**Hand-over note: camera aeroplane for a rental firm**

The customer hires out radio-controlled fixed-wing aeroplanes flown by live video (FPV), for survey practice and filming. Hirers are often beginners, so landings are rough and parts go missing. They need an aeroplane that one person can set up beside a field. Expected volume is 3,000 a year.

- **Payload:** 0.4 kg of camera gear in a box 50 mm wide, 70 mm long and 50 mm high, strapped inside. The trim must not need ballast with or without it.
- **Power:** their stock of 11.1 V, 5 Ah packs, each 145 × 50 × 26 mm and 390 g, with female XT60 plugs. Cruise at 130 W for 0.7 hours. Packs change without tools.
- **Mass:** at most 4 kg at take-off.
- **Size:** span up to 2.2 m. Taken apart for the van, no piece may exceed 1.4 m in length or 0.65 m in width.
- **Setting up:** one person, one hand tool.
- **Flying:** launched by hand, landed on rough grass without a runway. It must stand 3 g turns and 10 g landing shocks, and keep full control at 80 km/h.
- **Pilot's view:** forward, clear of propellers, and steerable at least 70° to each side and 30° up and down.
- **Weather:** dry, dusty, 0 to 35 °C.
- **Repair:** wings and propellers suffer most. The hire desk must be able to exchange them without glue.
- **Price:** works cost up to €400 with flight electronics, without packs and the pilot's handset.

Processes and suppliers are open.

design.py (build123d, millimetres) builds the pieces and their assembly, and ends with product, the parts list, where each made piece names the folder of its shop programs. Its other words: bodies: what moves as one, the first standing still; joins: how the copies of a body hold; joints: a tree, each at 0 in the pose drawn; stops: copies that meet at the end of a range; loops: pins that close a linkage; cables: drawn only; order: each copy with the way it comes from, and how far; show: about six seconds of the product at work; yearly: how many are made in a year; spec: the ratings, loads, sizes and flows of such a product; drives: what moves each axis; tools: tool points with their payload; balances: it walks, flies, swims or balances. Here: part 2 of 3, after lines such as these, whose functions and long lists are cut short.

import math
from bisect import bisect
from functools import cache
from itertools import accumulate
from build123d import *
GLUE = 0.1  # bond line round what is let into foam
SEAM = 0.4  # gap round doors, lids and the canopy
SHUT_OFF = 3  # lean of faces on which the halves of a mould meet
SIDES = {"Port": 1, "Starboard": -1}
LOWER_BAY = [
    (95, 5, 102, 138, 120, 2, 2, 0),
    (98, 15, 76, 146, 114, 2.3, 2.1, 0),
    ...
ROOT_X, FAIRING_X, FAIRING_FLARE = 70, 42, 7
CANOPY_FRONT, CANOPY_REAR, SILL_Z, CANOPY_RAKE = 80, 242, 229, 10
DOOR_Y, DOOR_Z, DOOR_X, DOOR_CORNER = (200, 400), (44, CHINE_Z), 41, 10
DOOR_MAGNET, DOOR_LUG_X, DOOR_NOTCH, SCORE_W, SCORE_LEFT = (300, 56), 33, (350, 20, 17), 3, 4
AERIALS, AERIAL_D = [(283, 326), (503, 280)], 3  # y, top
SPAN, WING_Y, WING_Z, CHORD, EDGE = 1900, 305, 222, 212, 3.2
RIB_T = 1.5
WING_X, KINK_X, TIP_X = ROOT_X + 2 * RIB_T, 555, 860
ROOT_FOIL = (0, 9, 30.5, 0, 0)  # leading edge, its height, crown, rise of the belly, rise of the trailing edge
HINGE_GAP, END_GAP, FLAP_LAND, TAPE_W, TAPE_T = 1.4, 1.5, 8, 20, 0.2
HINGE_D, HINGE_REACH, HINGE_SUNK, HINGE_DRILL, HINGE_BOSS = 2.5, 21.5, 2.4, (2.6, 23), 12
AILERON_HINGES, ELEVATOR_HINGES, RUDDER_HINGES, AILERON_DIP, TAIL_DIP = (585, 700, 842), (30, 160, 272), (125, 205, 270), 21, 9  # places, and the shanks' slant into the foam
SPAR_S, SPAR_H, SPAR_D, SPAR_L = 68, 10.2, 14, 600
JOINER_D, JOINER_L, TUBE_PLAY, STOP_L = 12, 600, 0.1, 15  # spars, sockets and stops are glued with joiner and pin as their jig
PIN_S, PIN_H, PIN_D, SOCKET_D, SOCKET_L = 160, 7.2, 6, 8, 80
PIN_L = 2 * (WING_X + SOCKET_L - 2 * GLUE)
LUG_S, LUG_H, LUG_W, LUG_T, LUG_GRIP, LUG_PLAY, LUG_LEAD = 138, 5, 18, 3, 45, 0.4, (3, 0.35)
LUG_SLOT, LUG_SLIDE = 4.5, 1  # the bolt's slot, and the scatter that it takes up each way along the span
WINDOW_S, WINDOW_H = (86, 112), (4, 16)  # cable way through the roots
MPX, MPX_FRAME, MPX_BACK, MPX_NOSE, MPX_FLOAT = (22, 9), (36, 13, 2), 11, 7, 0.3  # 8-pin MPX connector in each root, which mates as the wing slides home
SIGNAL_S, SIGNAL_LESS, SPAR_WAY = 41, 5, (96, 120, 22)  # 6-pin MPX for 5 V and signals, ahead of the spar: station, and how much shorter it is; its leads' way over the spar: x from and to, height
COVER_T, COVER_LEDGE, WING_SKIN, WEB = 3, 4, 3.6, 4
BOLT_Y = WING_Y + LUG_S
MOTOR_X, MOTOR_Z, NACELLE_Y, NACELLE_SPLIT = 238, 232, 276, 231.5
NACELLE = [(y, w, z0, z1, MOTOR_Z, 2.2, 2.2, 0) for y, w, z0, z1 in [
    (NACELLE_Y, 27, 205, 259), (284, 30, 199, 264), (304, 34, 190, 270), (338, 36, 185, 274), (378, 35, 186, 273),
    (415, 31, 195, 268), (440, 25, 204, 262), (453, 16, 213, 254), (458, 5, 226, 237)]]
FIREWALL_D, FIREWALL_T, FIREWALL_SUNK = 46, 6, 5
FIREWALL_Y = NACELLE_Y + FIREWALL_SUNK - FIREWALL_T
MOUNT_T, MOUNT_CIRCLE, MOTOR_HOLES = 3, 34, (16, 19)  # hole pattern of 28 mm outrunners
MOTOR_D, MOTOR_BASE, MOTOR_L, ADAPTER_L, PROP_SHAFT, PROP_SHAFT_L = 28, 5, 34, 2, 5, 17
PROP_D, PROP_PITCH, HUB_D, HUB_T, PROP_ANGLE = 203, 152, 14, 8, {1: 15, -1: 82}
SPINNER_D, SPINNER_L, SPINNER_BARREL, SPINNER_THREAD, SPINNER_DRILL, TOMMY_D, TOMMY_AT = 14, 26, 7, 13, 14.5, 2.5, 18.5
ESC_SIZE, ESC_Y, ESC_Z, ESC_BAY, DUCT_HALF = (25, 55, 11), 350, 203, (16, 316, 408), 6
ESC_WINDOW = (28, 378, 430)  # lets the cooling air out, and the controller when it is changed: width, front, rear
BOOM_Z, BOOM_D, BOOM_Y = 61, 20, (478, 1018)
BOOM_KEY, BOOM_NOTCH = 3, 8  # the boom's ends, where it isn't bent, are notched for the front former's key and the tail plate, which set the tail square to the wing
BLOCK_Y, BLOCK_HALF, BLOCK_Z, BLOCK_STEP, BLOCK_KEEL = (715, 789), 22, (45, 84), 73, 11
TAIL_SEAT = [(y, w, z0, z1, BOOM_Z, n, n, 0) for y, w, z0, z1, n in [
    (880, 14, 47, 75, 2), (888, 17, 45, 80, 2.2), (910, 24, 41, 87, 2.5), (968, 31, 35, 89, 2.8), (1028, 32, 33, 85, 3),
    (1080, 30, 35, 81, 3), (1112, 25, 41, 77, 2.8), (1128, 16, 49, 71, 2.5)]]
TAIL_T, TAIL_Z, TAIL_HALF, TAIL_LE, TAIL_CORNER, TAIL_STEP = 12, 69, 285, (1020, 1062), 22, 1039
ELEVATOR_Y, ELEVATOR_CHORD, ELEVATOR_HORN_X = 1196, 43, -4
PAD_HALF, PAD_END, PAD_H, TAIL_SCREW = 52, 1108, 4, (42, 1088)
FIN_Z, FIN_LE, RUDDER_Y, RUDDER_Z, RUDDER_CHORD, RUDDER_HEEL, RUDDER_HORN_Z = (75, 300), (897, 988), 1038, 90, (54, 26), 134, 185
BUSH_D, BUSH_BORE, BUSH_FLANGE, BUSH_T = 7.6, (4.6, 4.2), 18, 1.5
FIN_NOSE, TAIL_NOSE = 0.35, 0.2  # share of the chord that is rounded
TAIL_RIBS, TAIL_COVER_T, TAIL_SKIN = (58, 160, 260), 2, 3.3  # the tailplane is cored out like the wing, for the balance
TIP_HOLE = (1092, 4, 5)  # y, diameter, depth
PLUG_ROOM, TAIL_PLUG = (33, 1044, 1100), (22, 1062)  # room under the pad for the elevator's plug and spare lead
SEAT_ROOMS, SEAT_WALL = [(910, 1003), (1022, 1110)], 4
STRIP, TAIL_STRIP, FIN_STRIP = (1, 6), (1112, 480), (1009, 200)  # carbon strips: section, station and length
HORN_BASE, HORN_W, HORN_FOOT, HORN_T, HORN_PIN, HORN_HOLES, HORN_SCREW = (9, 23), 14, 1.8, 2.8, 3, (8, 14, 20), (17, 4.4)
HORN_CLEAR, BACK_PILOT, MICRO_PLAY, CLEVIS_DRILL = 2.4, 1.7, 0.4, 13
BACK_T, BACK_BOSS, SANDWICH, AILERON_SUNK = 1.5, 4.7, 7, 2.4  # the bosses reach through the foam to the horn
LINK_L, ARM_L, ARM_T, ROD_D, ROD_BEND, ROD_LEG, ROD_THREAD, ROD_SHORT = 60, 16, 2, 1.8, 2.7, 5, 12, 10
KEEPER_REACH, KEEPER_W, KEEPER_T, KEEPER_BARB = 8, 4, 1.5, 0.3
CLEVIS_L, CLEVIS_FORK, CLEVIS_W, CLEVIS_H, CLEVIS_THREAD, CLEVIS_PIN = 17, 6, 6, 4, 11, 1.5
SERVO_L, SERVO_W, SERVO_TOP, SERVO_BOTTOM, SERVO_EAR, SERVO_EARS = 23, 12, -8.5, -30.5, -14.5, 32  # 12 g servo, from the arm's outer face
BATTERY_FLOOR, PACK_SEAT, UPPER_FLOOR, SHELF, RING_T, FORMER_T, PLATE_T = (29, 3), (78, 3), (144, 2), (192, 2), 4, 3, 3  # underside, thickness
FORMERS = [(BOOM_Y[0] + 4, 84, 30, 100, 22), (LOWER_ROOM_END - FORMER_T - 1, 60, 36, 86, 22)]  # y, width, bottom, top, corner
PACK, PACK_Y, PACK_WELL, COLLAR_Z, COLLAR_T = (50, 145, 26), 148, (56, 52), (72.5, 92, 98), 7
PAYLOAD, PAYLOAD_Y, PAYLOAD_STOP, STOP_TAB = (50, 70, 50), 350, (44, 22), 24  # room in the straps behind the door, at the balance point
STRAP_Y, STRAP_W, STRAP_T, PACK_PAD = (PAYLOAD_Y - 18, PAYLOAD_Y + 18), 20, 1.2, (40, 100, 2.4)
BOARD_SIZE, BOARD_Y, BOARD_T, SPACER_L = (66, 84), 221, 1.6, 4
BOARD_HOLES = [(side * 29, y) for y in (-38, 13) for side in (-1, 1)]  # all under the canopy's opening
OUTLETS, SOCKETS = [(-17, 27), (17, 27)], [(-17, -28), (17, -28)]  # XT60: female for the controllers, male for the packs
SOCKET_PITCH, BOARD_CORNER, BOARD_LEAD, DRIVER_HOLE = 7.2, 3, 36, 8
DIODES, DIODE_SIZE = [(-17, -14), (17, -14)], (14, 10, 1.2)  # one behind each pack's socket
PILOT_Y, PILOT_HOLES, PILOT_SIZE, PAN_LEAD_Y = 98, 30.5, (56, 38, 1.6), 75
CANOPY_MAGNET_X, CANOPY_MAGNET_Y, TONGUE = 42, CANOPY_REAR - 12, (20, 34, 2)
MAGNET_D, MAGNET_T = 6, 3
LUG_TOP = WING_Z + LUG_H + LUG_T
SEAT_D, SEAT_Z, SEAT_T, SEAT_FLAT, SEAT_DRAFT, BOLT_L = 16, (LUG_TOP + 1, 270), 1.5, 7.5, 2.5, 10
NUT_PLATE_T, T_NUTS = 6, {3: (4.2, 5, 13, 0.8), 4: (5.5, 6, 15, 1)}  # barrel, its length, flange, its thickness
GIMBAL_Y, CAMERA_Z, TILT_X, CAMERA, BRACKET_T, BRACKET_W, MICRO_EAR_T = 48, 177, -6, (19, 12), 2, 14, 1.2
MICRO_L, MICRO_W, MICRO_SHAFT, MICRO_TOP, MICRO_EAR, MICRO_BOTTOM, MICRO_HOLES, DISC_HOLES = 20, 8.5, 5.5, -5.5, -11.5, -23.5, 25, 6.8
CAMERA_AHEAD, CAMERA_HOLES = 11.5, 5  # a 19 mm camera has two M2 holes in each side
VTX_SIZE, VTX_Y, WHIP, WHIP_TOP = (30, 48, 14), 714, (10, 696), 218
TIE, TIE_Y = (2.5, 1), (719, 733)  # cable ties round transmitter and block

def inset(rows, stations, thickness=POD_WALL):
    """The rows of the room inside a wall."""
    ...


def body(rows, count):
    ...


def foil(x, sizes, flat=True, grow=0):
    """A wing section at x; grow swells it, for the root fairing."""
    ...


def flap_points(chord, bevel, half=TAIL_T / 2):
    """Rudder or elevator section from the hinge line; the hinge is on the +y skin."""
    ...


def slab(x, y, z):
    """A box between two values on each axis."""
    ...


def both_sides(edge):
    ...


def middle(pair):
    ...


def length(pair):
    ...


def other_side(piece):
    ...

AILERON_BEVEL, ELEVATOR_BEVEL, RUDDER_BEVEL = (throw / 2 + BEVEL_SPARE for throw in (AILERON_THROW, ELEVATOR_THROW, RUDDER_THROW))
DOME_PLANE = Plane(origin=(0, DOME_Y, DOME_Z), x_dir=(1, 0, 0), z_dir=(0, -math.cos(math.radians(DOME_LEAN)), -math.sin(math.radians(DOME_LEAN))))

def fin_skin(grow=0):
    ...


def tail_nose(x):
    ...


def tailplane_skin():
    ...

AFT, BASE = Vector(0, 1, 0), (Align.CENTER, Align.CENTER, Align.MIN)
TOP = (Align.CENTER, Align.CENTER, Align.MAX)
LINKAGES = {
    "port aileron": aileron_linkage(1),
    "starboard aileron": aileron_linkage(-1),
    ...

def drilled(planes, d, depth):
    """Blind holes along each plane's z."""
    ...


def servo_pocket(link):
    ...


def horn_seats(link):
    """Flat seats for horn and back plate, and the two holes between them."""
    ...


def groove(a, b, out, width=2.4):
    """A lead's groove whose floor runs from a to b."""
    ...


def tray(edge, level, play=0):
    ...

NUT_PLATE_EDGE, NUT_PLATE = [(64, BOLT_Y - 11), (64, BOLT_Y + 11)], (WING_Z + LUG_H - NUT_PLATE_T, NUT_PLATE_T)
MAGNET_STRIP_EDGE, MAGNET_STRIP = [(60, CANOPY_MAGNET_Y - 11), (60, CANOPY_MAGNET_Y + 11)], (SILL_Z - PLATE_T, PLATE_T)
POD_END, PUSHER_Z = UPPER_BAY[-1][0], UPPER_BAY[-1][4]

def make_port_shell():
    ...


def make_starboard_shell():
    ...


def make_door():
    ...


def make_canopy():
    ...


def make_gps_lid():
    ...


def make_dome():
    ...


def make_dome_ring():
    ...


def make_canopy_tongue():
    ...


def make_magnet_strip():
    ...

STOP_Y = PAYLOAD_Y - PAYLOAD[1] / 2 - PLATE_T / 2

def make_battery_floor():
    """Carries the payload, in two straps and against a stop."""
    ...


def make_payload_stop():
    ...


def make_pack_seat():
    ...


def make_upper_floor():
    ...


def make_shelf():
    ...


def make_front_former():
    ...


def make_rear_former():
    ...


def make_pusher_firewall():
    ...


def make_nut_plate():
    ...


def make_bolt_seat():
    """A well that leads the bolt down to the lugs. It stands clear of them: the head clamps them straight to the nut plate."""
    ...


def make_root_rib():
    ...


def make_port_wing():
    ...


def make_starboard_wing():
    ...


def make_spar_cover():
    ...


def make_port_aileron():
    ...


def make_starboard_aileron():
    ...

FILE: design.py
def make_wing_lug():
    """The two lugs lap under the bolt; one is turned over. The slots let the bolt pass with both wings pushed home."""
    with BuildPart() as lug:
        with BuildSketch():
            with Locations((-LUG_W / 2, 0)):
                Rectangle(WING_X + LUG_GRIP + LUG_W / 2, LUG_W, align=(Align.MIN, Align.CENTER))
            fillet(vertices().group_by(Axis.X)[0], LUG_W / 3)
            SlotCenterToCenter(2 * LUG_SLIDE, LUG_SLOT, mode=Mode.SUBTRACT)
            with Locations((WING_X + LUG_GRIP / 2, 0)), GridLocations(LUG_GRIP / 2, 0, 2, 1):  # keys for the glue
                Circle(3, mode=Mode.SUBTRACT)
        extrude(amount=LUG_T / 2, both=True)
        with BuildSketch(Plane.XZ):  # the lap, which ends in a ramp
            heel = LUG_W / 2 + 2 * LUG_SLIDE
            Polygon((-LUG_W, 0), (heel, 0), (heel + 2 * LUG_LEAD[0], LUG_T), (-LUG_W, LUG_T), align=None)
        extrude(amount=LUG_W, both=True, mode=Mode.SUBTRACT)
        with BuildSketch(Plane.XZ), Locations((-LUG_W / 2, 0)):  # lead-in
            Polygon((0, 0), (0, -LUG_LEAD[1]), (LUG_LEAD[0], 0), align=None)
            Polygon((0, -LUG_T / 2), (LUG_LEAD[0], -LUG_T / 2), (0, LUG_LEAD[1] - LUG_T / 2), align=None)
        extrude(amount=LUG_W, both=True, mode=Mode.SUBTRACT)
    return lug.part


def make_spar_stop():
    with BuildPart() as stop:
        Cylinder(JOINER_D / 2, STOP_L, align=BASE)
    return stop.part


# ---------------------------------------------------------------- nacelles

NACELLE_POCKETS = {True: [(*ESC_BAY, ESC_Z), (25, 322, 394, 211), (8, 319, 384, 192)], False: [(19, 314, 410, 261), (12, 322, 394, 266)]}  # half width, front, rear, floor


@cache
def nacelle_skin():
    return body(NACELLE, 16)


@cache
def nacelle_inside(lower):
    """The wing's place, the firewall's seat, and in the lower half the controller's bay and its duct."""
    with BuildPart() as rooms:
        extrude(Face(foil(-50, ROOT_FOIL)), 100, dir=(1, 0, 0))
        with Locations(Plane.XZ.offset(-NACELLE_Y)), Locations((0, MOTOR_Z)):
            Cylinder(FIREWALL_D / 2 + GLUE / 2, 2 * FIREWALL_SUNK)
            Cylinder(FIREWALL_D / 2 - 3, 2 * FIREWALL_SUNK + 10)
        for half, front, rear, z in NACELLE_POCKETS[lower]:
            with BuildSketch(Plane.XY.offset(z)), Locations((0, (front + rear) / 2)):
                RectangleRounded(2 * half, rear - front, 5)
            extrude(amount=WING_Z + 6 - z, taper=-1)
        if lower:
            add(slab((-DUCT_HALF, DUCT_HALF), (NACELLE_Y + FIREWALL_SUNK - 1, ESC_BAY[1] + 2), (MOTOR_Z - FIREWALL_D / 2 + 1, MOTOR_Z + 1)))
    return rooms.part


def nacelle_outlet():
    with BuildPart() as window:
        with BuildSketch(Plane.XY.offset(WING_Z + 1)), Locations((0, middle(ESC_WINDOW[1:]))):
            RectangleRounded(ESC_WINDOW[0], length(ESC_WINDOW[1:]), 4)
        extrude(amount=-45, taper=-SHUT_OFF)
    return window.part


def make_upper_nacelle():
    with BuildPart() as half:
        add(nacelle_skin())
        add(nacelle_inside(False), mode=Mode.SUBTRACT)
        add(slab((-60, 60), (250, 480), (NACELLE_SPLIT, 300)), mode=Mode.INTERSECT)
    return half.part


def make_lower_nacelle():
    with BuildPart() as half:
        add(nacelle_skin())
        add([nacelle_inside(True), nacelle_outlet()], mode=Mode.SUBTRACT)
        add(slab((-60, 60), (250, 480), (160, NACELLE_SPLIT)), mode=Mode.INTERSECT)
    return half.part


FIREWALL_PILOT = 2.1


def make_firewall():
    with BuildPart() as wall:
        with BuildSketch():
            Circle(FIREWALL_D / 2)
            Circle(4, mode=Mode.SUBTRACT)
            with Locations((0, -FIREWALL_D / 2)):  # phase wires and cooling air
                RectangleRounded(10, 17, 3, mode=Mode.SUBTRACT)
        extrude(amount=FIREWALL_T)
        with PolarLocations(MOUNT_CIRCLE / 2, 4, 45):
            Hole(FIREWALL_PILOT / 2)
    return wall.part


MOTOR_SCREWS = [(side * MOTOR_HOLES[0] / 2, 0) for side in (1, -1)] + [(0, side * MOTOR_HOLES[1] / 2) for side in (1, -1)]
MOUNT_CLEAR, MOUNT_SINK = 3.2, 6.8


def make_cross_mount():
    with BuildPart() as mount:
        with BuildSketch():
            Circle(MOTOR_D / 2)
            with PolarLocations(0, 2, 45, 180):
                SlotCenterToCenter(MOUNT_CIRCLE, 9)
            with PolarLocations(MOUNT_CIRCLE / 2, 4, 45):
                Circle(MOUNT_CLEAR / 2, mode=Mode.SUBTRACT)
            Circle(2, mode=Mode.SUBTRACT)
        extrude(amount=MOUNT_T)
        with Locations(Plane.XY.reverse()), Locations(*MOTOR_SCREWS):
            CounterSinkHole(MOUNT_CLEAR / 2, MOUNT_SINK / 2, counter_sink_angle=90)
    return mount.part


SPINNER_TIP, SPINNER_CURVE, SPINNER_CORE = 1, 40, 4.2  # radius at the tip, radius of the ogive, tap drill


def make_spinner_nut():
    with BuildPart() as nut:
        with BuildSketch(Plane.XZ):
            with BuildLine():
                point = SPINNER_CORE / 2 / math.tan(math.radians(59))
                Polyline((SPINNER_TIP, SPINNER_L), (0, SPINNER_L), (0, SPINNER_DRILL + point), (SPINNER_CORE / 2, SPINNER_DRILL), (SPINNER_CORE / 2, SPINNER_THREAD),
                         (PROP_SHAFT / 2, SPINNER_THREAD), (PROP_SHAFT / 2, 0), (SPINNER_D / 2, 0), (SPINNER_D / 2, SPINNER_BARREL))
                RadiusArc((SPINNER_D / 2, SPINNER_BARREL), (SPINNER_TIP, SPINNER_L), -SPINNER_CURVE)
            make_face()
        revolve(axis=Axis.Z)
        with Locations(Plane.YZ), Locations((0, TOMMY_AT)):
            Cylinder(TOMMY_D / 2, SPINNER_D, mode=Mode.SUBTRACT)
    return nut.part


# ---------------------------------------------------------------- boom and tail

TAIL_PLATE = (TAIL_Z - TAIL_T / 2 - PLATE_T, PLATE_T)
TAIL_PLATE_EDGE = [(19, 955), (19, TAIL_STEP + 1), (31, TAIL_STEP + 1), (TAIL_SCREW[0] + 9, TAIL_SCREW[1] - 9), (TAIL_SCREW[0] + 9, TAIL_SCREW[1] + 9), (16, TAIL_SEAT[-1][0])]
LEAD_WELL = 10.5  # half width of the well in which the tail leads rise


def make_block_half():
    with BuildPart() as half:
        with BuildSketch(Plane.XZ):
            with BuildLine():
                Polyline((0, BLOCK_Z[0]), (BLOCK_HALF - 3, BLOCK_Z[0]), (BLOCK_HALF - 2, BLOCK_STEP), (BLOCK_HALF, BLOCK_STEP), (BLOCK_HALF, BLOCK_Z[1]), (0, BLOCK_Z[1]), close=True)
            make_face()
            fillet(vertices().group_by(Axis.Y)[0].sort_by(Axis.X)[-1], BLOCK_KEEL)
            fillet(vertices().group_by(Axis.Y)[-1].sort_by(Axis.X)[-1], 3)
            with Locations((0, BOOM_Z)):
                Circle(BOOM_D / 2 + GLUE / 2, mode=Mode.SUBTRACT)
        extrude(amount=length(BLOCK_Y) / 2, both=True)
        with Locations((0, 0, BOOM_Z)):
            Cylinder(3, 40, align=BASE, mode=Mode.SUBTRACT)
    return half.part


@cache
def seat_outside():
    with BuildPart() as seat:
        add(body(TAIL_SEAT, 16))
        add(slab((-50, 50), (TAIL_STEP, 1200), (TAIL_PLATE[0], 120)), mode=Mode.SUBTRACT)
    return seat.part


@cache
def seat_inside():
    with BuildPart() as rooms:
        with BuildSketch(Plane.XZ.offset(2 - TAIL_SEAT[0][0])), Locations((0, BOOM_Z)):
            Circle(BOOM_D / 2 + GLUE / 2)
        extrude(amount=TAIL_SEAT[0][0] - 2 - BOOM_Y[1] - GLUE)
        add(slab((-20, 20), (0, TAIL_STEP), (0, 95)) & fin_skin(GLUE))
        add(slab((-LEAD_WELL, LEAD_WELL), (BOOM_Y[1], TAIL_STEP + 1), (BOOM_Z - 6, 94)))
        add(tray(TAIL_PLATE_EDGE[:2], TAIL_PLATE, GLUE / 2))
        hollow = body(inset(TAIL_SEAT, [row[0] for row in TAIL_SEAT[2:-1]], SEAT_WALL), 8)
        add([hollow & slab((-50, 50), y, (0, TAIL_PLATE[0] - SEAT_WALL)) for y in SEAT_ROOMS])
    return rooms.part


@cache
def make_port_tail_seat():
    with BuildPart() as seat:
        add(seat_outside())
        add(seat_inside(), mode=Mode.SUBTRACT)
        add(slab((0, 50), (850, 1200), (0, 120)), mode=Mode.INTERSECT)
    return seat.part


def make_starboard_tail_seat():
    return other_side(make_port_tail_seat())


def make_tail_plate():
    with BuildPart() as plate:
        add(tray(TAIL_PLATE_EDGE, (0, PLATE_T)))
        for half, end in ((BOOM_D / 2 + GLUE / 2, BOOM_Y[1] - BOOM_NOTCH), (BOOM_D / 2 - 2, TAIL_STEP - 3)):  # a fork whose shoulders enter the boom's notches
            add(slab((-half, half), (0, end), (0, PLATE_T)), mode=Mode.SUBTRACT)
        with Locations((0, TAIL_SCREW[1])), GridLocations(2 * TAIL_SCREW[0], 0, 2, 1):
            Hole(T_NUTS[3][0] / 2 + GLUE / 2)
        with BuildSketch(), Locations((0, TAIL_SCREW[1] - 24), (0, TAIL_SCREW[1] + 20)):
            RectangleRounded(32, 26, 6)
        extrude(amount=PLATE_T, mode=Mode.SUBTRACT)
    return plate.part


def make_tail_bush():
    """Reaches through the tailplane to the tail plate, so that the screw clamps no foam; glued in with the screws tight."""
    with BuildPart() as bush:
        with BuildSketch():
            Circle(BUSH_D / 2)
        extrude(amount=-TAIL_T - PAD_H, taper=1)
        Cylinder(BUSH_FLANGE / 2, BUSH_T, align=BASE)
        with Locations((0, 0, BUSH_T)):
            Cone(BUSH_BORE[0] / 2, BUSH_BORE[1] / 2, TAIL_T + PAD_H + BUSH_T, align=TOP, mode=Mode.SUBTRACT)
    return bush.part


def lead_exit(link):
    """Where a servo's lead leaves its case."""
    return link.axle - AFT * (SERVO_L - SERVO_W / 2) + link.shaft * (SERVO_BOTTOM + 3)


ELEVATOR_LEAD = [(lead_exit(LINKAGES["elevator"]).X, PLUG_ROOM[2] - 5), (lead_exit(LINKAGES["elevator"]).X, lead_exit(LINKAGES["elevator"]).Y + 1)]
RUDDER_LEAD = [(LINKAGES["rudder"].axle.Y + SERVO_W / 2 - 1, lead_exit(LINKAGES["rudder"]).Z + 2), (BOOM_Y[1] + 12, FIN_Z[0] + 5)]
GROOVE_FLOOR = TAIL_T / 2 - 2.6


@cache
def tailplane_outside():
    with BuildPart() as tail:
        add(tailplane_skin())
        for z, draw in ((TAIL_Z + 1, 0), (TAIL_Z + TAIL_T / 2 + PAD_H, 4)):
            with BuildSketch(Plane.XY.offset(z)), Locations((0, (TAIL_STEP - 3 + PAD_END) / 2)):
                RectangleRounded(2 * (PAD_HALF + 4 - draw), PAD_END - TAIL_STEP + 3 - 2 * draw, 12 - draw)
        loft()
        add([slab((-TAIL_SEAT[4][1] - SEAM, TAIL_SEAT[4][1] + SEAM), (1000, TAIL_STEP + GLUE), (0, 120)), servo_pocket(LINKAGES["elevator"])], mode=Mode.SUBTRACT)
        add(groove(*[(x, y, TAIL_Z + GROOVE_FLOOR) for x, y in ELEVATOR_LEAD], (0, 0, 1), 3), mode=Mode.SUBTRACT)
        with Locations((*ELEVATOR_LEAD[0], TAIL_Z + GROOVE_FLOOR)):  # passes the servo's plug
            Box(9, 6, TAIL_T, align=BASE, mode=Mode.SUBTRACT)
        with Locations((0, TAIL_SCREW[1], TAIL_Z)), GridLocations(2 * TAIL_SCREW[0], 0, 2, 1):
            Cylinder(BUSH_D / 2 + GLUE, 40, mode=Mode.SUBTRACT)
    return tail.part


TAIL_UNDERSIDE = TAIL_Z - TAIL_T / 2


def tail_panel(x0, x1, margin):
    """The flat part of the port underside between two values of x, less a margin fore and aft."""
    front, rear = lambda x: tail_nose(x) + TAIL_NOSE * (ELEVATOR_Y - tail_nose(x)) + margin, ELEVATOR_Y - 8 - margin
    return [(x0, front(x0)), (x1, front(x1)), (x1, rear), (x0, rear)]


def make_tailplane_cover():
    with BuildPart() as cover:
        with BuildSketch():
            Polygon(*tail_panel(TAIL_RIBS[0] - WEB / 2, TAIL_RIBS[-1] + WEB / 2, 0), align=None)
        extrude(amount=TAIL_COVER_T)
    return cover.part


@cache
def tailplane_inside():
    """The covers' rebates, the bays over them, the carbon strip's slot in the web between, and the plug's room with its way to the boom."""
    y, long = TAIL_STRIP
    with BuildPart() as rooms:
        with BuildSketch(Plane.XY.offset(TAIL_UNDERSIDE - 1)):
            Polygon(*tail_panel(TAIL_RIBS[0] - WEB / 2 - GLUE, TAIL_RIBS[-1] + WEB / 2 + GLUE, -GLUE), align=None)
        extrude(amount=TAIL_COVER_T + 1)
        with BuildSketch(Plane.XY.offset(TAIL_UNDERSIDE)):
            for a, b in zip(TAIL_RIBS, TAIL_RIBS[1:]):
                Polygon(*tail_panel(a + WEB / 2, b - WEB / 2, COVER_LEDGE), align=None)
            with Locations((0, y)):
                Rectangle(2 * TAIL_HALF, STRIP[0] + 2 * WEB, mode=Mode.SUBTRACT)
            with Locations((ELEVATOR_HINGES[1], ELEVATOR_Y)):
                Rectangle(HINGE_BOSS, 2 * (HINGE_DRILL[1] + WEB), mode=Mode.SUBTRACT)
        extrude(amount=TAIL_T - TAIL_SKIN, taper=1)
        mirror(about=Plane.YZ)
        for half, ends, high in ((PLUG_ROOM[0], PLUG_ROOM[1:], TAIL_T), (LEAD_WELL, (TAIL_STEP - 2, PLUG_ROOM[1] + 5), TAIL_T / 2 + 1)):
            with BuildSketch(Plane.XY.offset(TAIL_UNDERSIDE - 1)), Locations((0, middle(ends))):
                RectangleRounded(2 * half, length(ends), 1.5)
            extrude(amount=high + 1, taper=SHUT_OFF)
        add(slab((-long / 2 - GLUE, long / 2 + GLUE), (y - STRIP[0] / 2 - GLUE, y + STRIP[0] / 2 + GLUE), (TAIL_UNDERSIDE - 1, TAIL_UNDERSIDE + TAIL_COVER_T + STRIP[1])))
    return rooms.part


TIP_HOLES = [Plane((side * TAIL_HALF, TIP_HOLE[0], TAIL_Z), z_dir=(-side, 0, 0)) for side in (1, -1)]


def make_tailplane():
    with BuildPart() as tail:
        add(tailplane_outside())
        add(tailplane_inside(), mode=Mode.SUBTRACT)
        add([*drilled(LINKAGES["elevator"].forks, *HINGE_DRILL), *drilled(TIP_HOLES, *TIP_HOLE[1:])], mode=Mode.SUBTRACT)
    return tail.part


ELEVATOR_HALF = TAIL_HALF - 1


def elevator_blank():
    with BuildPart() as elevator:
        with BuildSketch(Plane.YZ), Locations((ELEVATOR_Y, TAIL_Z)):
            Polygon(*flap_points(ELEVATOR_CHORD, ELEVATOR_BEVEL)[::-1], align=None)
        extrude(amount=ELEVATOR_HALF, both=True)
        add(horn_seats(LINKAGES["elevator"]), mode=Mode.SUBTRACT)
    return elevator.part


def make_elevator():
    with BuildPart() as elevator:
        add(elevator_blank())
        add(drilled(LINKAGES["elevator"].tongues, *HINGE_DRILL), mode=Mode.SUBTRACT)
    return elevator.part


FIN_STRIP_X, FIN_STRIP_Z = GROOVE_FLOOR - STRIP[1] - 0.2, FIN_Z[0] + 5


def fin_blank():
    y, long = FIN_STRIP
    with BuildPart() as fin:
        add(fin_skin())
        add([servo_pocket(LINKAGES["rudder"]), groove(*[(GROOVE_FLOOR, y, z) for y, z in RUDDER_LEAD], (1, 0, 0), 3),
             slab((FIN_STRIP_X, TAIL_T), (y - STRIP[0] / 2 - GLUE, y + STRIP[0] / 2 + GLUE), (FIN_STRIP_Z - GLUE, FIN_STRIP_Z + long + GLUE))], mode=Mode.SUBTRACT)
    return fin.part


def make_fin():
    with BuildPart() as fin:
        add(fin_blank())
        add(drilled(LINKAGES["rudder"].forks, *HINGE_DRILL), mode=Mode.SUBTRACT)
    return fin.part


def rudder_blank():
    with BuildPart() as rudder:
        for z, chord in zip((RUDDER_Z, FIN_Z[1]), RUDDER_CHORD):
            with BuildSketch(Plane(origin=(0, RUDDER_Y, z), x_dir=(0, 1, 0), z_dir=(0, 0, 1))):
                Polygon(*flap_points(chord, RUDDER_BEVEL)[::-1], align=None)
        loft(ruled=True)
        with BuildSketch(Plane.YZ), Locations((RUDDER_Y, RUDDER_Z)):
            Polygon((5, -1), (RUDDER_CHORD[0] + 4, -1), (RUDDER_CHORD[0] + 4, RUDDER_HEEL - RUDDER_Z + 7), align=None)
        extrude(amount=TAIL_T, both=True, mode=Mode.SUBTRACT)
        add(horn_seats(LINKAGES["rudder"]), mode=Mode.SUBTRACT)
    return rudder.part


def make_rudder():
    with BuildPart() as rudder:
        add(rudder_blank())
        add(drilled(LINKAGES["rudder"].tongues, *HINGE_DRILL), mode=Mode.SUBTRACT)
    return rudder.part


# ---------------------------------------------------------------- linkages and camera mount

def make_horn():
    """Parted through the blade, so that the foot thins toward its sides."""
    tip = HORN_HOLES[-1]
    with BuildPart() as horn:
        for y, draw in ((-HORN_W / 2, 0.08), (0, 0), (HORN_W / 2, 0.08)):
            with BuildSketch(Plane.XZ.offset(y)), Locations((middle(HORN_BASE), 0)):
                Rectangle(length(HORN_BASE) - 4 * draw, HORN_FOOT - draw, align=(Align.CENTER, Align.MIN))
        loft(ruled=True)
        with BuildSketch(Plane.XZ):
            with BuildLine():
                crown = ThreePointArc((HORN_PIN + 2.5, tip + 1.7), (HORN_PIN - 0.8, tip + 2.9), (0, tip))
                Polyline(crown @ 1, (0, 5.5), (HORN_BASE[0] + 0.5, 3), (HORN_BASE[0] + 0.5, 1), (HORN_BASE[1] - 2, 1), crown @ 0)
            make_face()
            with Locations(*[(HORN_PIN, h) for h in HORN_HOLES]):
                Circle(CLEVIS_PIN / 2 + 0.1, mode=Mode.SUBTRACT)
        extrude(amount=HORN_T / 2, both=True)
        with Locations((HORN_SCREW[0], 0)), GridLocations(0, 2 * HORN_SCREW[1], 1, 2):
            Cylinder(HORN_CLEAR / 2, 3 * HORN_FOOT, mode=Mode.SUBTRACT)
    return horn.part


def make_back_plate():
    with BuildPart() as plate:
        with BuildSketch(), Locations((middle(HORN_BASE), 0)):
            RectangleRounded(length(HORN_BASE), HORN_W, 2)
        extrude(amount=-BACK_T)
        with BuildSketch(), Locations((HORN_SCREW[0], 0)), GridLocations(0, 2 * HORN_SCREW[1], 1, 2):
            Circle(BACK_BOSS / 2)
        extrude(amount=SANDWICH, taper=1)
        with Locations((HORN_SCREW[0], 0)), GridLocations(0, 2 * HORN_SCREW[1], 1, 2):
            Cylinder(BACK_PILOT / 2, 4 * SANDWICH, mode=Mode.SUBTRACT)
    return plate.part


def clevis_blank():
    """As moulded: the fork opens toward +x, and the pin will lie along z."""
    nose, neck = CLEVIS_H / 2 + 0.3, CLEVIS_H / 2
    with BuildPart() as clevis:
        with BuildSketch(Plane.XZ):
            Polygon((-CLEVIS_L, -neck), (-CLEVIS_FORK - 3, -CLEVIS_W / 2), (nose, -CLEVIS_W / 2), (nose, -HORN_T / 2 - 0.15), (-CLEVIS_FORK, -HORN_T / 2 - 0.15),
                    (-CLEVIS_FORK, HORN_T / 2 + 0.15), (nose, HORN_T / 2 + 0.15), (nose, CLEVIS_W / 2), (-CLEVIS_FORK - 3, CLEVIS_W / 2), (-CLEVIS_L, neck), align=None)
        extrude(amount=CLEVIS_H / 2, both=True, taper=1)
    return clevis.part


def make_clevis():
    with BuildPart() as clevis:
        add(clevis_blank())
        Cylinder(CLEVIS_PIN / 2, 2 * CLEVIS_W, mode=Mode.SUBTRACT)
        with Locations(Plane.YZ.offset(-CLEVIS_L - 1)):
            Cylinder(1, CLEVIS_THREAD + 1, align=BASE, mode=Mode.SUBTRACT)  # M2
    return clevis.part


def make_pushrod():
    end = LINK_L - ROD_SHORT
    with BuildPart() as rod:
        with BuildLine(Plane.XZ):
            FilletPolyline((0, -ROD_LEG), (0, ROD_BEND), (end, ROD_BEND), radius=ROD_BEND)
        with BuildSketch(Plane.XY.offset(-ROD_LEG)):
            Circle(ROD_D / 2)
        sweep()
        with Locations(Plane((end, 0, ROD_BEND), z_dir=(-1, 0, 0))):
            Cylinder(1, ROD_THREAD, align=BASE)  # M2, rolled
    return rod.part


PAN_Z = sum(UPPER_FLOOR) - MICRO_EAR
CAMERA_X = TILT_X + BRACKET_T + CAMERA[0] / 2
UPRIGHT_X, UPRIGHT_TOP, PAN_FOOT = TILT_X + MICRO_EAR, CAMERA_Z - PAN_Z + MICRO_SHAFT + MICRO_HOLES / 2 + 4, 7
TILT_PLATE_W, SMALL_CLEAR, CAMERA_CLEAR = 12, 1.8, 2.4


def angle_profile(corner, foot, top):
    """A bent bracket's edge: the inside corner at (corner, BRACKET_T), one leg to x = foot and one to y = top."""
    with BuildSketch() as profile:
        Polygon((corner - BRACKET_T, 0), (foot, 0), (foot, BRACKET_T), (corner, BRACKET_T), (corner, top), (corner - BRACKET_T, top), align=None)
        fillet(vertices().sort_by_distance((corner, BRACKET_T))[0], BRACKET_T)
        fillet(vertices().sort_by_distance((corner - BRACKET_T, 0))[0], 2 * BRACKET_T)
    return profile.sketch


def make_pan_bracket():
    with BuildPart() as bracket:
        with BuildSketch(Plane.XZ):
            add(angle_profile(UPRIGHT_X, PAN_FOOT, UPRIGHT_TOP))
        extrude(amount=BRACKET_W / 2, both=True)
        with GridLocations(0, DISC_HOLES, 1, 2):
            Cylinder(SMALL_CLEAR / 2, 3 * BRACKET_T, mode=Mode.SUBTRACT)
        with BuildSketch(Plane.YZ.offset(UPRIGHT_X)), Locations((0, CAMERA_Z - PAN_Z + MICRO_SHAFT)):
            Rectangle(MICRO_W + MICRO_PLAY, MICRO_L + MICRO_PLAY)
            with GridLocations(0, MICRO_HOLES, 1, 2):
                Circle(0.8)  # M1.6
        extrude(amount=-BRACKET_T, mode=Mode.SUBTRACT)
    return bracket.part


def make_tilt_plate():
    """Lies on the servo's disc; the camera's side is screwed to its front end."""
    with BuildPart() as plate:
        with BuildSketch():
            nose = CAMERA_AHEAD + CAMERA_HOLES / 2
            with Locations((nose / 2, 0)):
                SlotCenterToCenter(nose, TILT_PLATE_W)
            with GridLocations(0, DISC_HOLES, 1, 2):
                Circle(SMALL_CLEAR / 2, mode=Mode.SUBTRACT)
            with Locations((CAMERA_AHEAD, 0)), GridLocations(CAMERA_HOLES, 0, 2, 1):
                Circle(CAMERA_CLEAR / 2, mode=Mode.SUBTRACT)
        extrude(amount=BRACKET_T)
    return plate.part


SOCKET_PIN = 4.5


def make_power_board():
    with BuildPart() as board:
        with BuildSketch():
            RectangleRounded(*BOARD_SIZE, BOARD_CORNER)
            with Locations(*BOARD_HOLES):
                Circle(1.6, mode=Mode.SUBTRACT)
            with Locations(*OUTLETS, *SOCKETS), GridLocations(SOCKET_PITCH, 0, 2, 1):
                Circle(SOCKET_PIN / 2, mode=Mode.SUBTRACT)
        extrude(amount=BOARD_T)
    return board.part


# ---------------------------------------------------------------- bought parts

def tube(d, bore, long):
    with BuildPart() as part:
        Cylinder(d / 2, long, align=BASE)
        if bore:
            Cylinder(bore / 2, long, align=BASE, mode=Mode.SUBTRACT)
    return part.part


def block(*size, corner=0):
    with BuildPart() as part:
        Box(*size, align=BASE)
        if corner:
            fillet(edges().filter_by(Axis.Y), corner)
    return part.part


def make_boom():
    with BuildPart() as boom:
        add(tube(BOOM_D, BOOM_D - 2, length(BOOM_Y)))
        with Locations(Plane((0, 0, middle(BLOCK_Y) - BOOM_Y[0]), z_dir=(0, -1, 0))):  # for the video lead, inside the block
            Cylinder(2.5, BOOM_D, align=BASE, mode=Mode.SUBTRACT)
        key, plate = (BOOM_KEY + GLUE) / 2, BOOM_Z - TAIL_PLATE[0]
        add([slab((-key, key), (-BOOM_D, 0), (0, FORMERS[0][0] + FORMER_T - BOOM_Y[0])),
             slab((-BOOM_D, BOOM_D), (plate - PLATE_T - GLUE / 2, plate + GLUE / 2), (length(BOOM_Y) - BOOM_NOTCH, length(BOOM_Y)))], mode=Mode.SUBTRACT)
    return boom.part


HINGE_PIN, HINGE_BLADE, HINGE_NECK = 0.8, 0.9, 1.5


def hinge_shank(start):
    """Runs along z from the pin, which lies along x; grooves hold the glue."""
    r = HINGE_D / 2
    barbs = [point for z in range(6, 18, 3) for point in ((r, z), (r - 0.3, z + 1.2), (r, z + 1.4))]
    with BuildPart() as shank:
        with BuildSketch(Plane.XZ):
            Polygon((0, start), (r, start), *barbs, (r, HINGE_REACH - 2), (0.4, HINGE_REACH), (0, HINGE_REACH), align=None)
        revolve(axis=Axis.Z)
    return shank.part


def make_hinge_fork():
    with BuildPart() as fork:
        add(hinge_shank(0))
        with Locations(Plane.YZ):
            Cylinder(0.8, 1.9)
        Box(HINGE_BLADE + 0.1, 2 * HINGE_D, 2 * HINGE_NECK, mode=Mode.SUBTRACT)
        with Locations(Plane.YZ):
            Cylinder(HINGE_PIN / 2, 1.9)
    return fork.part


def make_hinge_tongue():
    with BuildPart() as tongue:
        add(hinge_shank(HINGE_NECK))
        with BuildSketch(Plane.YZ):
            with Locations((0, HINGE_NECK / 2)):
                SlotCenterToCenter(HINGE_NECK, 2, rotation=90)
            Circle(HINGE_PIN / 2 + 0.02, mode=Mode.SUBTRACT)
        extrude(amount=HINGE_BLADE / 2, both=True)
    return tongue.part


def pan_screw(d, long, head, high, point=0):
    with BuildPart() as screw:
        with BuildSketch(Plane.XZ):
            Polygon((0, -long), (0.2 if point else 0.38 * d, -long), (d / 2, (point or 0.12 * d) - long), (d / 2, 0), (head / 2, 0), (head / 2, 0.45 * high), (0.3 * head, high), (0, high), align=None)
        revolve(axis=Axis.Z)
        with BuildSketch(Plane.XY.offset(high)), PolarLocations(0, 2, 0, 180):
            Rectangle(0.5 * head, 0.12 * head)
        extrude(amount=-0.5 * high, mode=Mode.SUBTRACT)
    return screw.part


def make_motor_screw():
    with BuildPart() as screw:
        with BuildSketch(Plane.XZ):
            Polygon((0, -6), (1.2, -6), (1.5, -5.7), (1.5, -1.86), (3.36, 0), (0, 0), align=None)
        revolve(axis=Axis.Z)
        with BuildSketch():
            RegularPolygon(1, 6, major_radius=False)
        extrude(amount=-1.1, mode=Mode.SUBTRACT)
    return screw.part


def hex_nut(d, flats, high):
    with BuildPart() as nut:
        with BuildSketch():
            RegularPolygon(flats / 2, 6, major_radius=False)
            Circle(d / 2, mode=Mode.SUBTRACT)
        extrude(amount=high)
    return nut.part


def make_board_screw():
    with BuildPart() as screw:
        with BuildSketch(Plane.XZ):
            Polygon((0, -8), (1.15, -8), (1.5, -7.64), (1.5, 0), (2.85, 0), (2.85, 0.25), (2.6, 0.66), (1.15, 1.65), (0, 1.65), align=None)
        revolve(axis=Axis.Z)
        with BuildSketch(Plane.XY.offset(1.65)):
            RegularPolygon(1, 6, major_radius=False)
        extrude(amount=-1, mode=Mode.SUBTRACT)
    return screw.part


def t_nut(d):
    barrel, long, flange, thick = T_NUTS[d]
    with BuildPart() as nut:
        Cylinder(barrel / 2, long, align=BASE)
        Cylinder(flange / 2, thick, align=TOP)  # its prongs are left off
        Hole(d / 2)
    return nut.part


def make_rod_keeper():
    """Swing keeper: its eye goes over the rod's leg behind the arm, and its hook snaps on to the rod from the side."""
    under, slot = -ARM_T - 0.1, ROD_D / 2 + 0.02
    with BuildPart() as keeper:
        with BuildSketch(Plane.XY.offset(under)):
            with Locations((KEEPER_REACH / 2, 0)):
                SlotCenterToCenter(KEEPER_REACH, KEEPER_W)
            Circle(ROD_D / 2 + 0.05, mode=Mode.SUBTRACT)
        extrude(amount=-KEEPER_T)
        with BuildSketch(Plane.YZ.offset(KEEPER_REACH - 1.5)):
            with Locations((0, under)):
                Rectangle(KEEPER_W, ROD_BEND + 2 - under, align=(Align.CENTER, Align.MIN))
            with Locations((0, ROD_BEND)):
                Circle(slot, mode=Mode.SUBTRACT)
                Polygon((0, -slot), (KEEPER_W / 2, -slot), (KEEPER_W / 2, slot), (1, ROD_D / 2 - KEEPER_BARB), (0, ROD_D / 2 - KEEPER_BARB), align=None, mode=Mode.SUBTRACT)
        extrude(amount=1.5)
    return keeper.part


def make_clevis_pin():
    with BuildPart() as pin:
        Cylinder(CLEVIS_PIN / 2, CLEVIS_W)
        with Locations((0, 0, CLEVIS_W / 2)):
            Cylinder(CLEVIS_PIN / 2 + 0.04, 1.3, align=TOP)  # knurl
    return pin.part


def make_boom_grommet():
    with BuildPart() as grommet:
        Cylinder(BOOM_D / 2 - 0.96, 6, align=BASE)
        Cylinder(BOOM_D / 2, 1.5, align=TOP)
        Hole(BOOM_D / 2 - 3)
    return grommet.part


def pin_tube(d, long):
    with BuildPart() as pin:
        add(tube(d, d - 2, long))
        chamfer(edges().filter_by(lambda edge: edge.geom_type == GeomType.CIRCLE and edge.radius > d / 2 - 0.5), 0.5)
    return pin.part


def make_motor_stator():
    with BuildPart() as stator:
        with BuildSketch(Plane.XZ):
            Polygon((1.62, 0), (MOTOR_D / 2 - 1, 0), (MOTOR_D / 2, 1), (MOTOR_D / 2, MOTOR_BASE), (4, MOTOR_BASE), (4, 7), (11, 7), (11, MOTOR_L - 6), (4, MOTOR_L - 6), (4, MOTOR_L - 4.1),
                    (1.62, MOTOR_L - 4.1), align=None)
        revolve(axis=Axis.Z)
        with Locations(*MOTOR_SCREWS):
            Cylinder(1.5, MOTOR_BASE - 0.5, align=BASE, mode=Mode.SUBTRACT)
    return stator.part

def make_motor_rotor():
    seat, skirt, cap = MOTOR_L + ADAPTER_L, MOTOR_BASE + 0.6, MOTOR_L - 4
    with BuildPart() as rotor:
        with BuildSketch(Plane.XZ):
            Polygon((0, 0.5), (1.585, 0.5), (1.585, cap), (11.3, cap), (11.3, skirt), (MOTOR_D / 2, skirt), (MOTOR_D / 2, cap), (HUB_D / 2 + 2, MOTOR_L), (HUB_D / 2, MOTOR_L), (HUB_D / 2, seat),
                    (PROP_SHAFT / 2, seat), (PROP_SHAFT / 2, seat + PROP_SHAFT_L), (0, seat + PROP_SHAFT_L), align=None)
        revolve(axis=Axis.Z)
        with Locations((0, 0, cap - 1)), PolarLocations(9.6, 6):
            Cylinder(1.5, 6, align=BASE, mode=Mode.SUBTRACT)
    return rotor.part


BLADE = [(4, 8, 5.5), (14, 11, 4.2), (28, 17, 3), (45, 21.5, 2.4), (62, 20.5, 1.9), (80, 15.5, 1.4), (94, 9.5, 1), (PROP_D / 2, 4, 0.7)]  # radius, chord, thickness


def make_propeller():
    """Thrust along +z when it turns anticlockwise about z, so that its drag tightens the nut."""
    cuts = []
    for r, chord, thick in BLADE:
        angle = min(math.atan(PROP_PITCH / (2 * math.pi * r)), math.radians(10 + 2.2 * r))
        along, up = Vector(0, math.cos(angle), math.sin(angle)), Vector(0, -math.sin(angle), math.cos(angle))
        curve = lambda *points: Edge.make_bezier(*(Vector(r, 0, HUB_T / 2) + along * (a * chord) + up * ((b - 0.25) * thick) for a, b in points))
        cuts.append(Wire([curve((0.5, 0.2), (0.5, 0.9), (0, 1.25), (-0.5, 0.2)), curve((-0.5, 0.2), (-0.5, 0.05)), curve((-0.5, 0.05), (0, -0.2), (0.5, -0.3), (0.5, 0.2))]))
    with BuildPart() as prop:
        Cylinder(HUB_D / 2, HUB_T, align=BASE)
        with PolarLocations(0, 2):
            add(Solid.make_loft(cuts))
        Cylinder(PROP_SHAFT / 2 + 0.03, HUB_T, align=BASE, mode=Mode.SUBTRACT)
    return prop.part


def servo_case(long, wide, top, bottom, ear, ear_t, ears, offset, boss_top, spline, holes=0):
    with BuildPart() as case:
        with Locations((offset, 0, bottom)):
            Box(long, wide, top - bottom, align=BASE)
        with Locations((offset, 0, ear)):
            Box(ears, wide, ear_t, align=BASE)
            with GridLocations(holes or (long + ears) / 2, 0, 2, 1):
                Cylinder(SMALL_CLEAR / 2, ear_t, align=BASE, mode=Mode.SUBTRACT)
        with Locations((0, 0, top)):
            Cylinder(wide / 2 - 0.4, boss_top - top, align=BASE)
        with Locations((0, 0, boss_top)):
            Cylinder(spline / 2 + 0.03, 6, align=TOP, mode=Mode.SUBTRACT)
    return case.part


def make_servo_arm():
    with BuildPart() as arm:
        with BuildSketch():
            with Locations((ARM_L / 2, 0)):
                SlotCenterToCenter(ARM_L, 5)
            with Locations((ARM_L, 0), (ARM_L - 4, 0), (ARM_L - 8, 0)):
                Circle(ROD_D / 2 + 0.04, mode=Mode.SUBTRACT)
        extrude(amount=-ARM_T)
        Cylinder(3.5, 4.4, align=TOP)
        Cylinder(2.4, 10.4, align=TOP)
    return arm.part


def make_servo_disc():
    with BuildPart() as disc:
        Cylinder(5.2, 2.5, align=TOP)
        Cylinder(1.9, 8.5, align=TOP)
        with GridLocations(0, DISC_HOLES, 1, 2):
            Cylinder(0.8, 2.5, align=TOP, mode=Mode.SUBTRACT)
    return disc.part


def make_camera():
    """Looks along +z."""
    with BuildPart() as camera:
        Box(CAMERA[0], CAMERA[0], CAMERA[1])
        fillet(edges().filter_by(Axis.Z), 2)
        with Locations((0, 0, CAMERA[1] / 2)):
            Cylinder(6, 3, align=BASE)
        with Locations((0, 0, CAMERA[1] / 2 + 3)):
            Cylinder(7, 5, align=BASE)
        with Locations(*(Plane.YZ.offset(side * (CAMERA[0] / 2 - 1.5)) for side in (1, -1))), GridLocations(0, CAMERA_HOLES, 1, 2):
            Cylinder(1, 3, mode=Mode.SUBTRACT)
    return camera.part


# Shrouded, keyed JST sockets. The 5 V leads share one kind and pin order; the two that carry pack voltage each have a kind of their own, which takes no other plug.
PH3, GH4, XH9, SHROUD, PLUG_HEAD = (7.9, 4.5, 6), (8.3, 4.2, 4.2), (24.9, 5.8, 7), 0.6, 2.5
PLUG_ROWS = {1: ["camera", "pan", "gps", "elevator", "port controller", "port aileron"], -1: ["tilt", None, "receiver", "rudder", "starboard controller", "starboard aileron"]}
PLUG_X, PLUG_PITCH, SUPPLY_AT, VIDEO_AT = 23.3, 6.2, (0, 8.5), (0, -14)
PLUGS = {name: (side * PLUG_X, (k - 2.5) * PLUG_PITCH) for side, row in PLUG_ROWS.items() for k, name in enumerate(row) if name}
XT60, XT60_GRIP = (15.6, 8.2, 15), 8


def jst_socket(long, wide, high):
    with BuildPart() as socket:
        Box(long, wide, high, align=BASE)
        with Locations((0, 0, high)):
            Box(long - 2 * SHROUD, wide - 2 * SHROUD, high - 1, align=TOP, mode=Mode.SUBTRACT)
        with Locations((0, wide / 2, high)):  # keyway
            Box(long / 3, 3 * SHROUD, high - 2, align=TOP, mode=Mode.SUBTRACT)
    return socket.part


def jst_plug(long, wide, high):
    """In its socket's place."""
    with BuildPart() as plug:
        with Locations((0, 0, high)):
            Box(long, wide, PLUG_HEAD, align=BASE)
            Box(long - 2 * SHROUD + 0.02, wide - 2 * SHROUD + 0.02, high - 1.3, align=TOP)
        with Locations((0, wide / 2 - SHROUD, high)):  # key
            Box(long / 3 - 0.3, 2 * SHROUD, high - 2.5, align=TOP)
    return plug.part


def make_autopilot():
    top = PILOT_SIZE[2]
    with BuildPart() as pilot:
        with BuildSketch():
            RectangleRounded(*PILOT_SIZE[:2], 1)
            with GridLocations(PILOT_HOLES, PILOT_HOLES, 2, 2):  # 30.5 mm flight controller pattern
                Circle(1.6, mode=Mode.SUBTRACT)
        extrude(amount=top)
        with Locations((0, -3, top)):
            Box(12, 12, 1.6, align=BASE)
        for size, places in ((PH3, PLUGS.values()), (XH9, [SUPPLY_AT]), (GH4, [VIDEO_AT])):
            with Locations(*[(x, y, top) for x, y in places]):
                add(jst_socket(*size))
    return pilot.part


def mpx_outline(size, wall):
    """One cut corner keys it."""
    long, wide = size[0] / 2 - wall, size[1] / 2 - wall
    return [(-long, -wide), (long, -wide), (long, wide - 2), (long - 2, wide), (-long, wide)]


def mpx_half(male, less=0):
    """Its frame lies against the back of a root rib, and its face is flush with the rib's."""
    size = (MPX[0] - less, MPX[1])
    with BuildPart() as half:
        with BuildSketch():
            RectangleRounded(*size, 1)
        extrude(amount=RIB_T)
        with BuildSketch():
            RectangleRounded(*size, 1)
        extrude(amount=-MPX_BACK)
        with BuildSketch():
            RectangleRounded(MPX_FRAME[0] - less, MPX_FRAME[1], 2)
        extrude(amount=-MPX_FRAME[2])
        with BuildSketch(Plane.XY.offset(RIB_T)):
            Polygon(*mpx_outline(size, 0.99 if male else 1), align=None)
            if male:
                mirror(about=Plane.YZ, mode=Mode.REPLACE)
        if male:
            extrude(amount=MPX_NOSE, dir=(0, 0, 1))
            chamfer(edges().group_by(Axis.Z)[-1], 0.8)
        else:
            extrude(amount=-MPX_NOSE - 1, mode=Mode.SUBTRACT)
    return half.part


def xt60_outline(wall):
    """XT60: two corners are cut, so that it goes in one way only."""
    long, wide, key = XT60[0] / 2 - wall, XT60[1] / 2 - wall, 2.4 - 0.6 * wall
    return [(-long, -wide), (long - key, -wide), (long, key - wide), (long, wide - key), (long - key, wide), (-long, wide)]


def xt60_half(male, high, on_board):
    """The male half is a shroud round its pins; the female's nose enters it."""
    with BuildPart() as half:
        with BuildSketch():
            Polygon(*xt60_outline(0), align=None)
        extrude(amount=high)
        with BuildSketch(Plane.XY.offset(high)):
            Polygon(*xt60_outline(1 if male else 0.99), align=None)
        extrude(amount=-XT60_GRIP if male else XT60_GRIP - 0.5, mode=Mode.SUBTRACT if male else Mode.ADD)
        if on_board:
            with GridLocations(SOCKET_PITCH, 0, 2, 1):
                Cylinder(SOCKET_PIN / 2 - 0.1, BOARD_T + 1.5, align=TOP)
    return half.part


def strap(wide, high):
    with BuildPart() as loop:
        with BuildSketch(Plane.XZ), Locations((0, high / 2)):
            RectangleRounded(wide + 2 * STRAP_T, high + 2 * STRAP_T, STRAP_T)
            Rectangle(wide, high, mode=Mode.SUBTRACT)
        extrude(amount=STRAP_W / 2, both=True)
    return loop.part


def make_cable_tie():
    top = BLOCK_Z[1] + VTX_SIZE[2]
    with BuildSketch() as bundle:
        Polygon(*both_sides([(BLOCK_HALF - 3, BLOCK_Z[0]), (BLOCK_HALF, BLOCK_STEP), (BLOCK_HALF, BLOCK_Z[1] - 1), (VTX_SIZE[0] / 2, top)]), align=None)
        fillet(vertices().group_by(Axis.Y)[0], BLOCK_KEEL)
    with BuildPart() as tie:
        with BuildSketch(Plane.XZ):
            add(bundle.sketch)
            offset(amount=TIE[1])
            with Locations((0, top)):
                Rectangle(4.5, 3.5, align=(Align.CENTER, Align.MIN))
            add(bundle.sketch, mode=Mode.SUBTRACT)
        extrude(amount=TIE[0] / 2, both=True)
    return tie.part


def make_transmitter():
    with BuildPart() as transmitter:
        Box(*VTX_SIZE, align=BASE)
        with Locations((0, 6, VTX_SIZE[2])), GridLocations(4, 0, 7, 1):  # cooling ribs
            Box(1.6, 30, 4, mode=Mode.SUBTRACT)
        with Locations((WHIP[0], WHIP[1] - VTX_Y, VTX_SIZE[2])):  # SMA socket, 1/4-36
            Cylinder(3.175, 6, align=BASE)
    return transmitter.part


def make_whip():
    with BuildPart() as whip:
        Cylinder(4.5, 12, align=BASE)
        Cylinder(3, WHIP_TOP - BLOCK_Z[1] - VTX_SIZE[2], align=BASE)
        fillet(edges().group_by(Axis.Z)[-1], 2)
        Cylinder(3.175, 6.5, align=BASE, mode=Mode.SUBTRACT)
    return whip.part


# ---------------------------------------------------------------- places

def facing(origin, z_dir, x_dir=None):
    return Plane(origin=origin, x_dir=x_dir, z_dir=z_dir).location


def on_firewall(side, ahead=0):
    """On a motor's axis, looking forward, from the firewall's front face."""
    return facing((side * MOTOR_X, FIREWALL_Y - ahead, MOTOR_Z), (0, -1, 0), (1, 0, 0))


def on_shaft(side, ahead=0):
    return on_firewall(side, MOUNT_T + ahead) * Rot(0, 0, -PROP_ANGLE[side])


def in_wing(side, x, s, h):
    return facing((side * x, WING_Y + s, WING_Z + h), (side, 0, 0))


def at_root(side, x, way, s=middle(WINDOW_S)):
    """A connector's half that looks outboard (way 1) or inboard."""
    return facing((side * x, WING_Y + s, WING_Z + middle(WINDOW_H)), (side * way, 0, 0), (0, side * way, 0))


def corners(y, across, along):
    return [(a * across / 2, y + b * along / 2) for b in (-1, 1) for a in (-1, 1)]


BOTH, LINKS = tuple(SIDES.values()), list(LINKAGES.values())
BOARD_Z, PACK_Z = sum(UPPER_FLOOR) + SPACER_L, sum(PACK_SEAT)
PLUG_Z, RECEIVER_Z, PAD_Z = BOARD_Z + BOARD_T, sum(SHELF), TAIL_Z + TAIL_T / 2 + PAD_H
XT60_TOP, DOOR_SKIN, AERIAL_L = PLUG_Z + XT60[2] + XT60_GRIP, LOWER_BAY[6][1], 70
STACKS = [*((x, BOARD_Y + y) for x, y in BOARD_HOLES), *corners(PILOT_Y, PILOT_HOLES, PILOT_HOLES)]
SUPPLY_PLUGS = [Pos(0, BOARD_Y + BOARD_LEAD - 0.5, PLUG_Z), Pos(SUPPLY_AT[0], PILOT_Y + SUPPLY_AT[1], PLUG_Z)]
TAIL_SOCKET = facing((*TAIL_PLUG, TAIL_UNDERSIDE + PH3[1] / 2), (0, 1, 0), (-1, 0, 0))
PAN_SERVO = facing((0, GIMBAL_Y, PAN_Z), (0, 0, 1), (0, 1, 0))
TILT_SERVO = facing((TILT_X, GIMBAL_Y, CAMERA_Z), (1, 0, 0), (0, 0, 1))
TILT_DISC = facing((TILT_X, GIMBAL_Y, CAMERA_Z), (1, 0, 0), (0, -1, 0))
MAGNETS = [*(facing((x, *DOOR_MAGNET), (1, 0, 0)) for x in (DOOR_X - MAGNET_T, DOOR_X)),
           *(Pos(side * CANOPY_MAGNET_X, CANOPY_MAGNET_Y, z) for z in (SILL_Z - MAGNET_T, SILL_Z) for side in BOTH)]
DISC_SCREWS = [*(Pos(0, GIMBAL_Y + way * DISC_HOLES / 2, PAN_Z + BRACKET_T) for way in BOTH), *(TILT_DISC * Pos(0, way * DISC_HOLES / 2, BRACKET_T) for way in BOTH)]

if __name__ == "__main__":
    root_rib, spar_cover, lug, stop = make_root_rib(), make_spar_cover(), make_wing_lug(), make_spar_stop()
    upper_nacelle, lower_nacelle, firewall, mount, spinner = make_upper_nacelle(), make_lower_nacelle(), make_firewall(), make_cross_mount(), make_spinner_nut()
    horn, back_plate, clevis, pushrod, block_half = make_horn(), make_back_plate(), make_clevis(), make_pushrod(), make_block_half()
    spar, socket, magnet, aerial = tube(SPAR_D, JOINER_D + TUBE_PLAY, SPAR_L), tube(SOCKET_D, PIN_D + TUBE_PLAY, SOCKET_L), tube(MAGNET_D, 0, MAGNET_T), tube(AERIAL_D, 0, AERIAL_L)
    stator, rotor, propeller, controller, pack = make_motor_stator(), make_motor_rotor(), make_propeller(), block(*ESC_SIZE, corner=2), block(*PACK, corner=3)
    servo, servo_arm = servo_case(SERVO_L, SERVO_W, SERVO_TOP, SERVO_BOTTOM, SERVO_EAR, 2, SERVO_EARS, (SERVO_L - SERVO_W) / 2, -4.5, 4.8), make_servo_arm()
    micro, disc = servo_case(MICRO_L, MICRO_W, MICRO_TOP, MICRO_BOTTOM, MICRO_EAR, MICRO_EAR_T, MICRO_HOLES + 3.4, MICRO_SHAFT, -2.6, 3.8, MICRO_HOLES), make_servo_disc()
    keeper, clevis_pin, spacer, small_t_nut, washer, bush = make_rod_keeper(), make_clevis_pin(), tube(7, 4.3, SPACER_L), t_nut(3), tube(7, 3.2, 0.5), make_tail_bush()
    door_tape, hinge_fork, hinge_tongue = block(length(DOOR_Y) - 2 * DOOR_CORNER, TAPE_W, TAPE_T), make_hinge_fork(), make_hinge_tongue()
    lock_nut, tail_cover, cable_tie, payload_strap = hex_nut(2, 4, 1.6), make_tailplane_cover(), make_cable_tie(), strap(PAYLOAD[0], BATTERY_FLOOR[1] + PACK_PAD[2] + PAYLOAD[2])
    lead_plug, supply_plug, root_socket, root_plug = jst_plug(*PH3), jst_plug(*XH9), mpx_half(male=False), mpx_half(male=True)
    power_socket, power_plug = xt60_half(male=True, high=XT60[2], on_board=True), xt60_half(male=False, high=XT60_GRIP, on_board=False)
    power_outlet, controller_plug = xt60_half(male=False, high=XT60_GRIP, on_board=True), xt60_half(male=True, high=XT60[2], on_board=False)
    diode, signal_socket, signal_plug = block(*DIODE_SIZE), mpx_half(male=False, less=SIGNAL_LESS), mpx_half(male=True, less=SIGNAL_LESS)
    motor_screw, mount_screw, board_screw, tail_screw = make_motor_screw(), pan_screw(2.9, 9.5, 5.5, 2.41, 2.32), make_board_screw(), pan_screw(3, 20, 5.6, 2.4)
    horn_screw, ear_screw, disc_screw, camera_screw = pan_screw(2.2, 9.5, 4.2, 1.83, 1.76), pan_screw(1.6, 3, 3.2, 1.3), pan_screw(1.6, 4, 3.2, 1.3), pan_screw(2, 4, 4, 1.6)
    assembly = Compound(children=[
        Location() * make_starboard_shell(),  # Starboard shell-1
        Location() * make_port_shell(),  # Port shell-1
        Location() * make_door(),  # Door-1
        facing((DOOR_SKIN, middle(DOOR_Y), DOOR_Z[1]), (1, 0, 0), (0, 1, 0)) * door_tape,  # Door hinge-1
        Location() * make_canopy(),  # Canopy-1
        Pos(0, CANOPY_FRONT + 7, SILL_Z - TONGUE[2]) * make_canopy_tongue(),  # Canopy tongue-1
        Pos(0, 0, MAGNET_STRIP[0]) * make_magnet_strip(),  # Magnet strip-1
        *[place * magnet for place in MAGNETS],  # Magnet
        Location() * make_gps_lid(),  # GPS lid-1
        DOME_PLANE.location * make_dome_ring(),  # Dome ring-1
        DOME_PLANE.location * make_dome(),  # Dome-1
        Pos(0, 0, BATTERY_FLOOR[0]) * make_battery_floor(),  # Battery floor-1
        facing((0, STOP_Y + PLATE_T / 2, sum(BATTERY_FLOOR)), (0, -1, 0), (1, 0, 0)) * make_payload_stop(),  # Payload stop-1
        Pos(0, 0, PACK_SEAT[0]) * make_pack_seat(),  # Pack seat-1
        Pos(0, 0, UPPER_FLOOR[0]) * make_upper_floor(),  # Upper floor-1
        Pos(0, 0, SHELF[0]) * make_shelf(),  # Shelf-1
        facing((0, FORMERS[0][0] + FORMER_T, BOOM_Z), (0, -1, 0), (1, 0, 0)) * make_front_former(),  # Front former-1
        facing((0, FORMERS[1][0] + FORMER_T, BOOM_Z), (0, -1, 0), (1, 0, 0)) * make_rear_former(),  # Rear former-1
        facing((0, POD_END, PUSHER_Z), (0, -1, 0), (1, 0, 0)) * make_pusher_firewall(),  # Pusher firewall-1
        Pos(0, 0, NUT_PLATE[0]) * make_nut_plate(),  # Nut plate-1
        Pos(0, BOLT_Y, NUT_PLATE[0]) * t_nut(4),  # Wing nut insert-1
        Pos(0, BOLT_Y, SEAT_Z[0]) * make_bolt_seat(),  # Bolt seat-1
        Pos(0, BOLT_Y, LUG_TOP) * pan_screw(4, BOLT_L, 8, 3.1),  # Wing bolt-1
        *[facing((side * x - RIB_T / 2, WING_Y, WING_Z), (1, 0, 0), (0, 1, 0)) * root_rib for x in (ROOT_X + RIB_T / 2, WING_X - RIB_T / 2) for side in BOTH],  # Root rib
        *[at_root(side, ROOT_X, 1) * root_socket for side in BOTH],  # Root socket
        *[at_root(side, WING_X, -1) * root_plug for side in BOTH],  # Root plug
        *[at_root(side, ROOT_X, 1, SIGNAL_S) * signal_socket for side in BOTH],  # Signal socket
        *[at_root(side, WING_X, -1, SIGNAL_S) * signal_plug for side in BOTH],  # Signal plug
        in_wing(1, -JOINER_L / 2, SPAR_S, SPAR_H) * pin_tube(JOINER_D, JOINER_L),  # Joiner-1
        in_wing(1, -PIN_L / 2, PIN_S, PIN_H) * pin_tube(PIN_D, PIN_L),  # Rear pin-1
        Location() * make_port_wing(),  # Port wing-1
        Location() * make_starboard_wing(),  # Starboard wing-1
        *[Pos(0, 0, WING_Z + COVER_T * (side < 0)) * Rot(0, 180 * (side < 0), 0) * spar_cover for side in BOTH],  # Spar cover
        *[in_wing(side, WING_X, SPAR_S, SPAR_H) * spar for side in BOTH],  # Spar
        *[in_wing(side, JOINER_L / 2 + 0.2, SPAR_S, SPAR_H) * stop for side in BOTH],  # Spar stop
        *[in_wing(side, WING_X, PIN_S, PIN_H) * socket for side in BOTH],  # Pin socket
        *[Pos(0, BOLT_Y, WING_Z + LUG_H + LUG_T / 2) * Rot(0, 180 * (side < 0), 0) * lug for side in BOTH],  # Wing lug
        Location() * make_port_aileron(),  # Port aileron-1
        Location() * make_starboard_aileron(),  # Starboard aileron-1
        *[Pos(side * MOTOR_X, 0, 0) * upper_nacelle for side in BOTH],  # Upper nacelle
        *[Pos(side * MOTOR_X, 0, 0) * lower_nacelle for side in BOTH],  # Lower nacelle
        *[on_firewall(side, -FIREWALL_T) * firewall for side in BOTH],  # Firewall
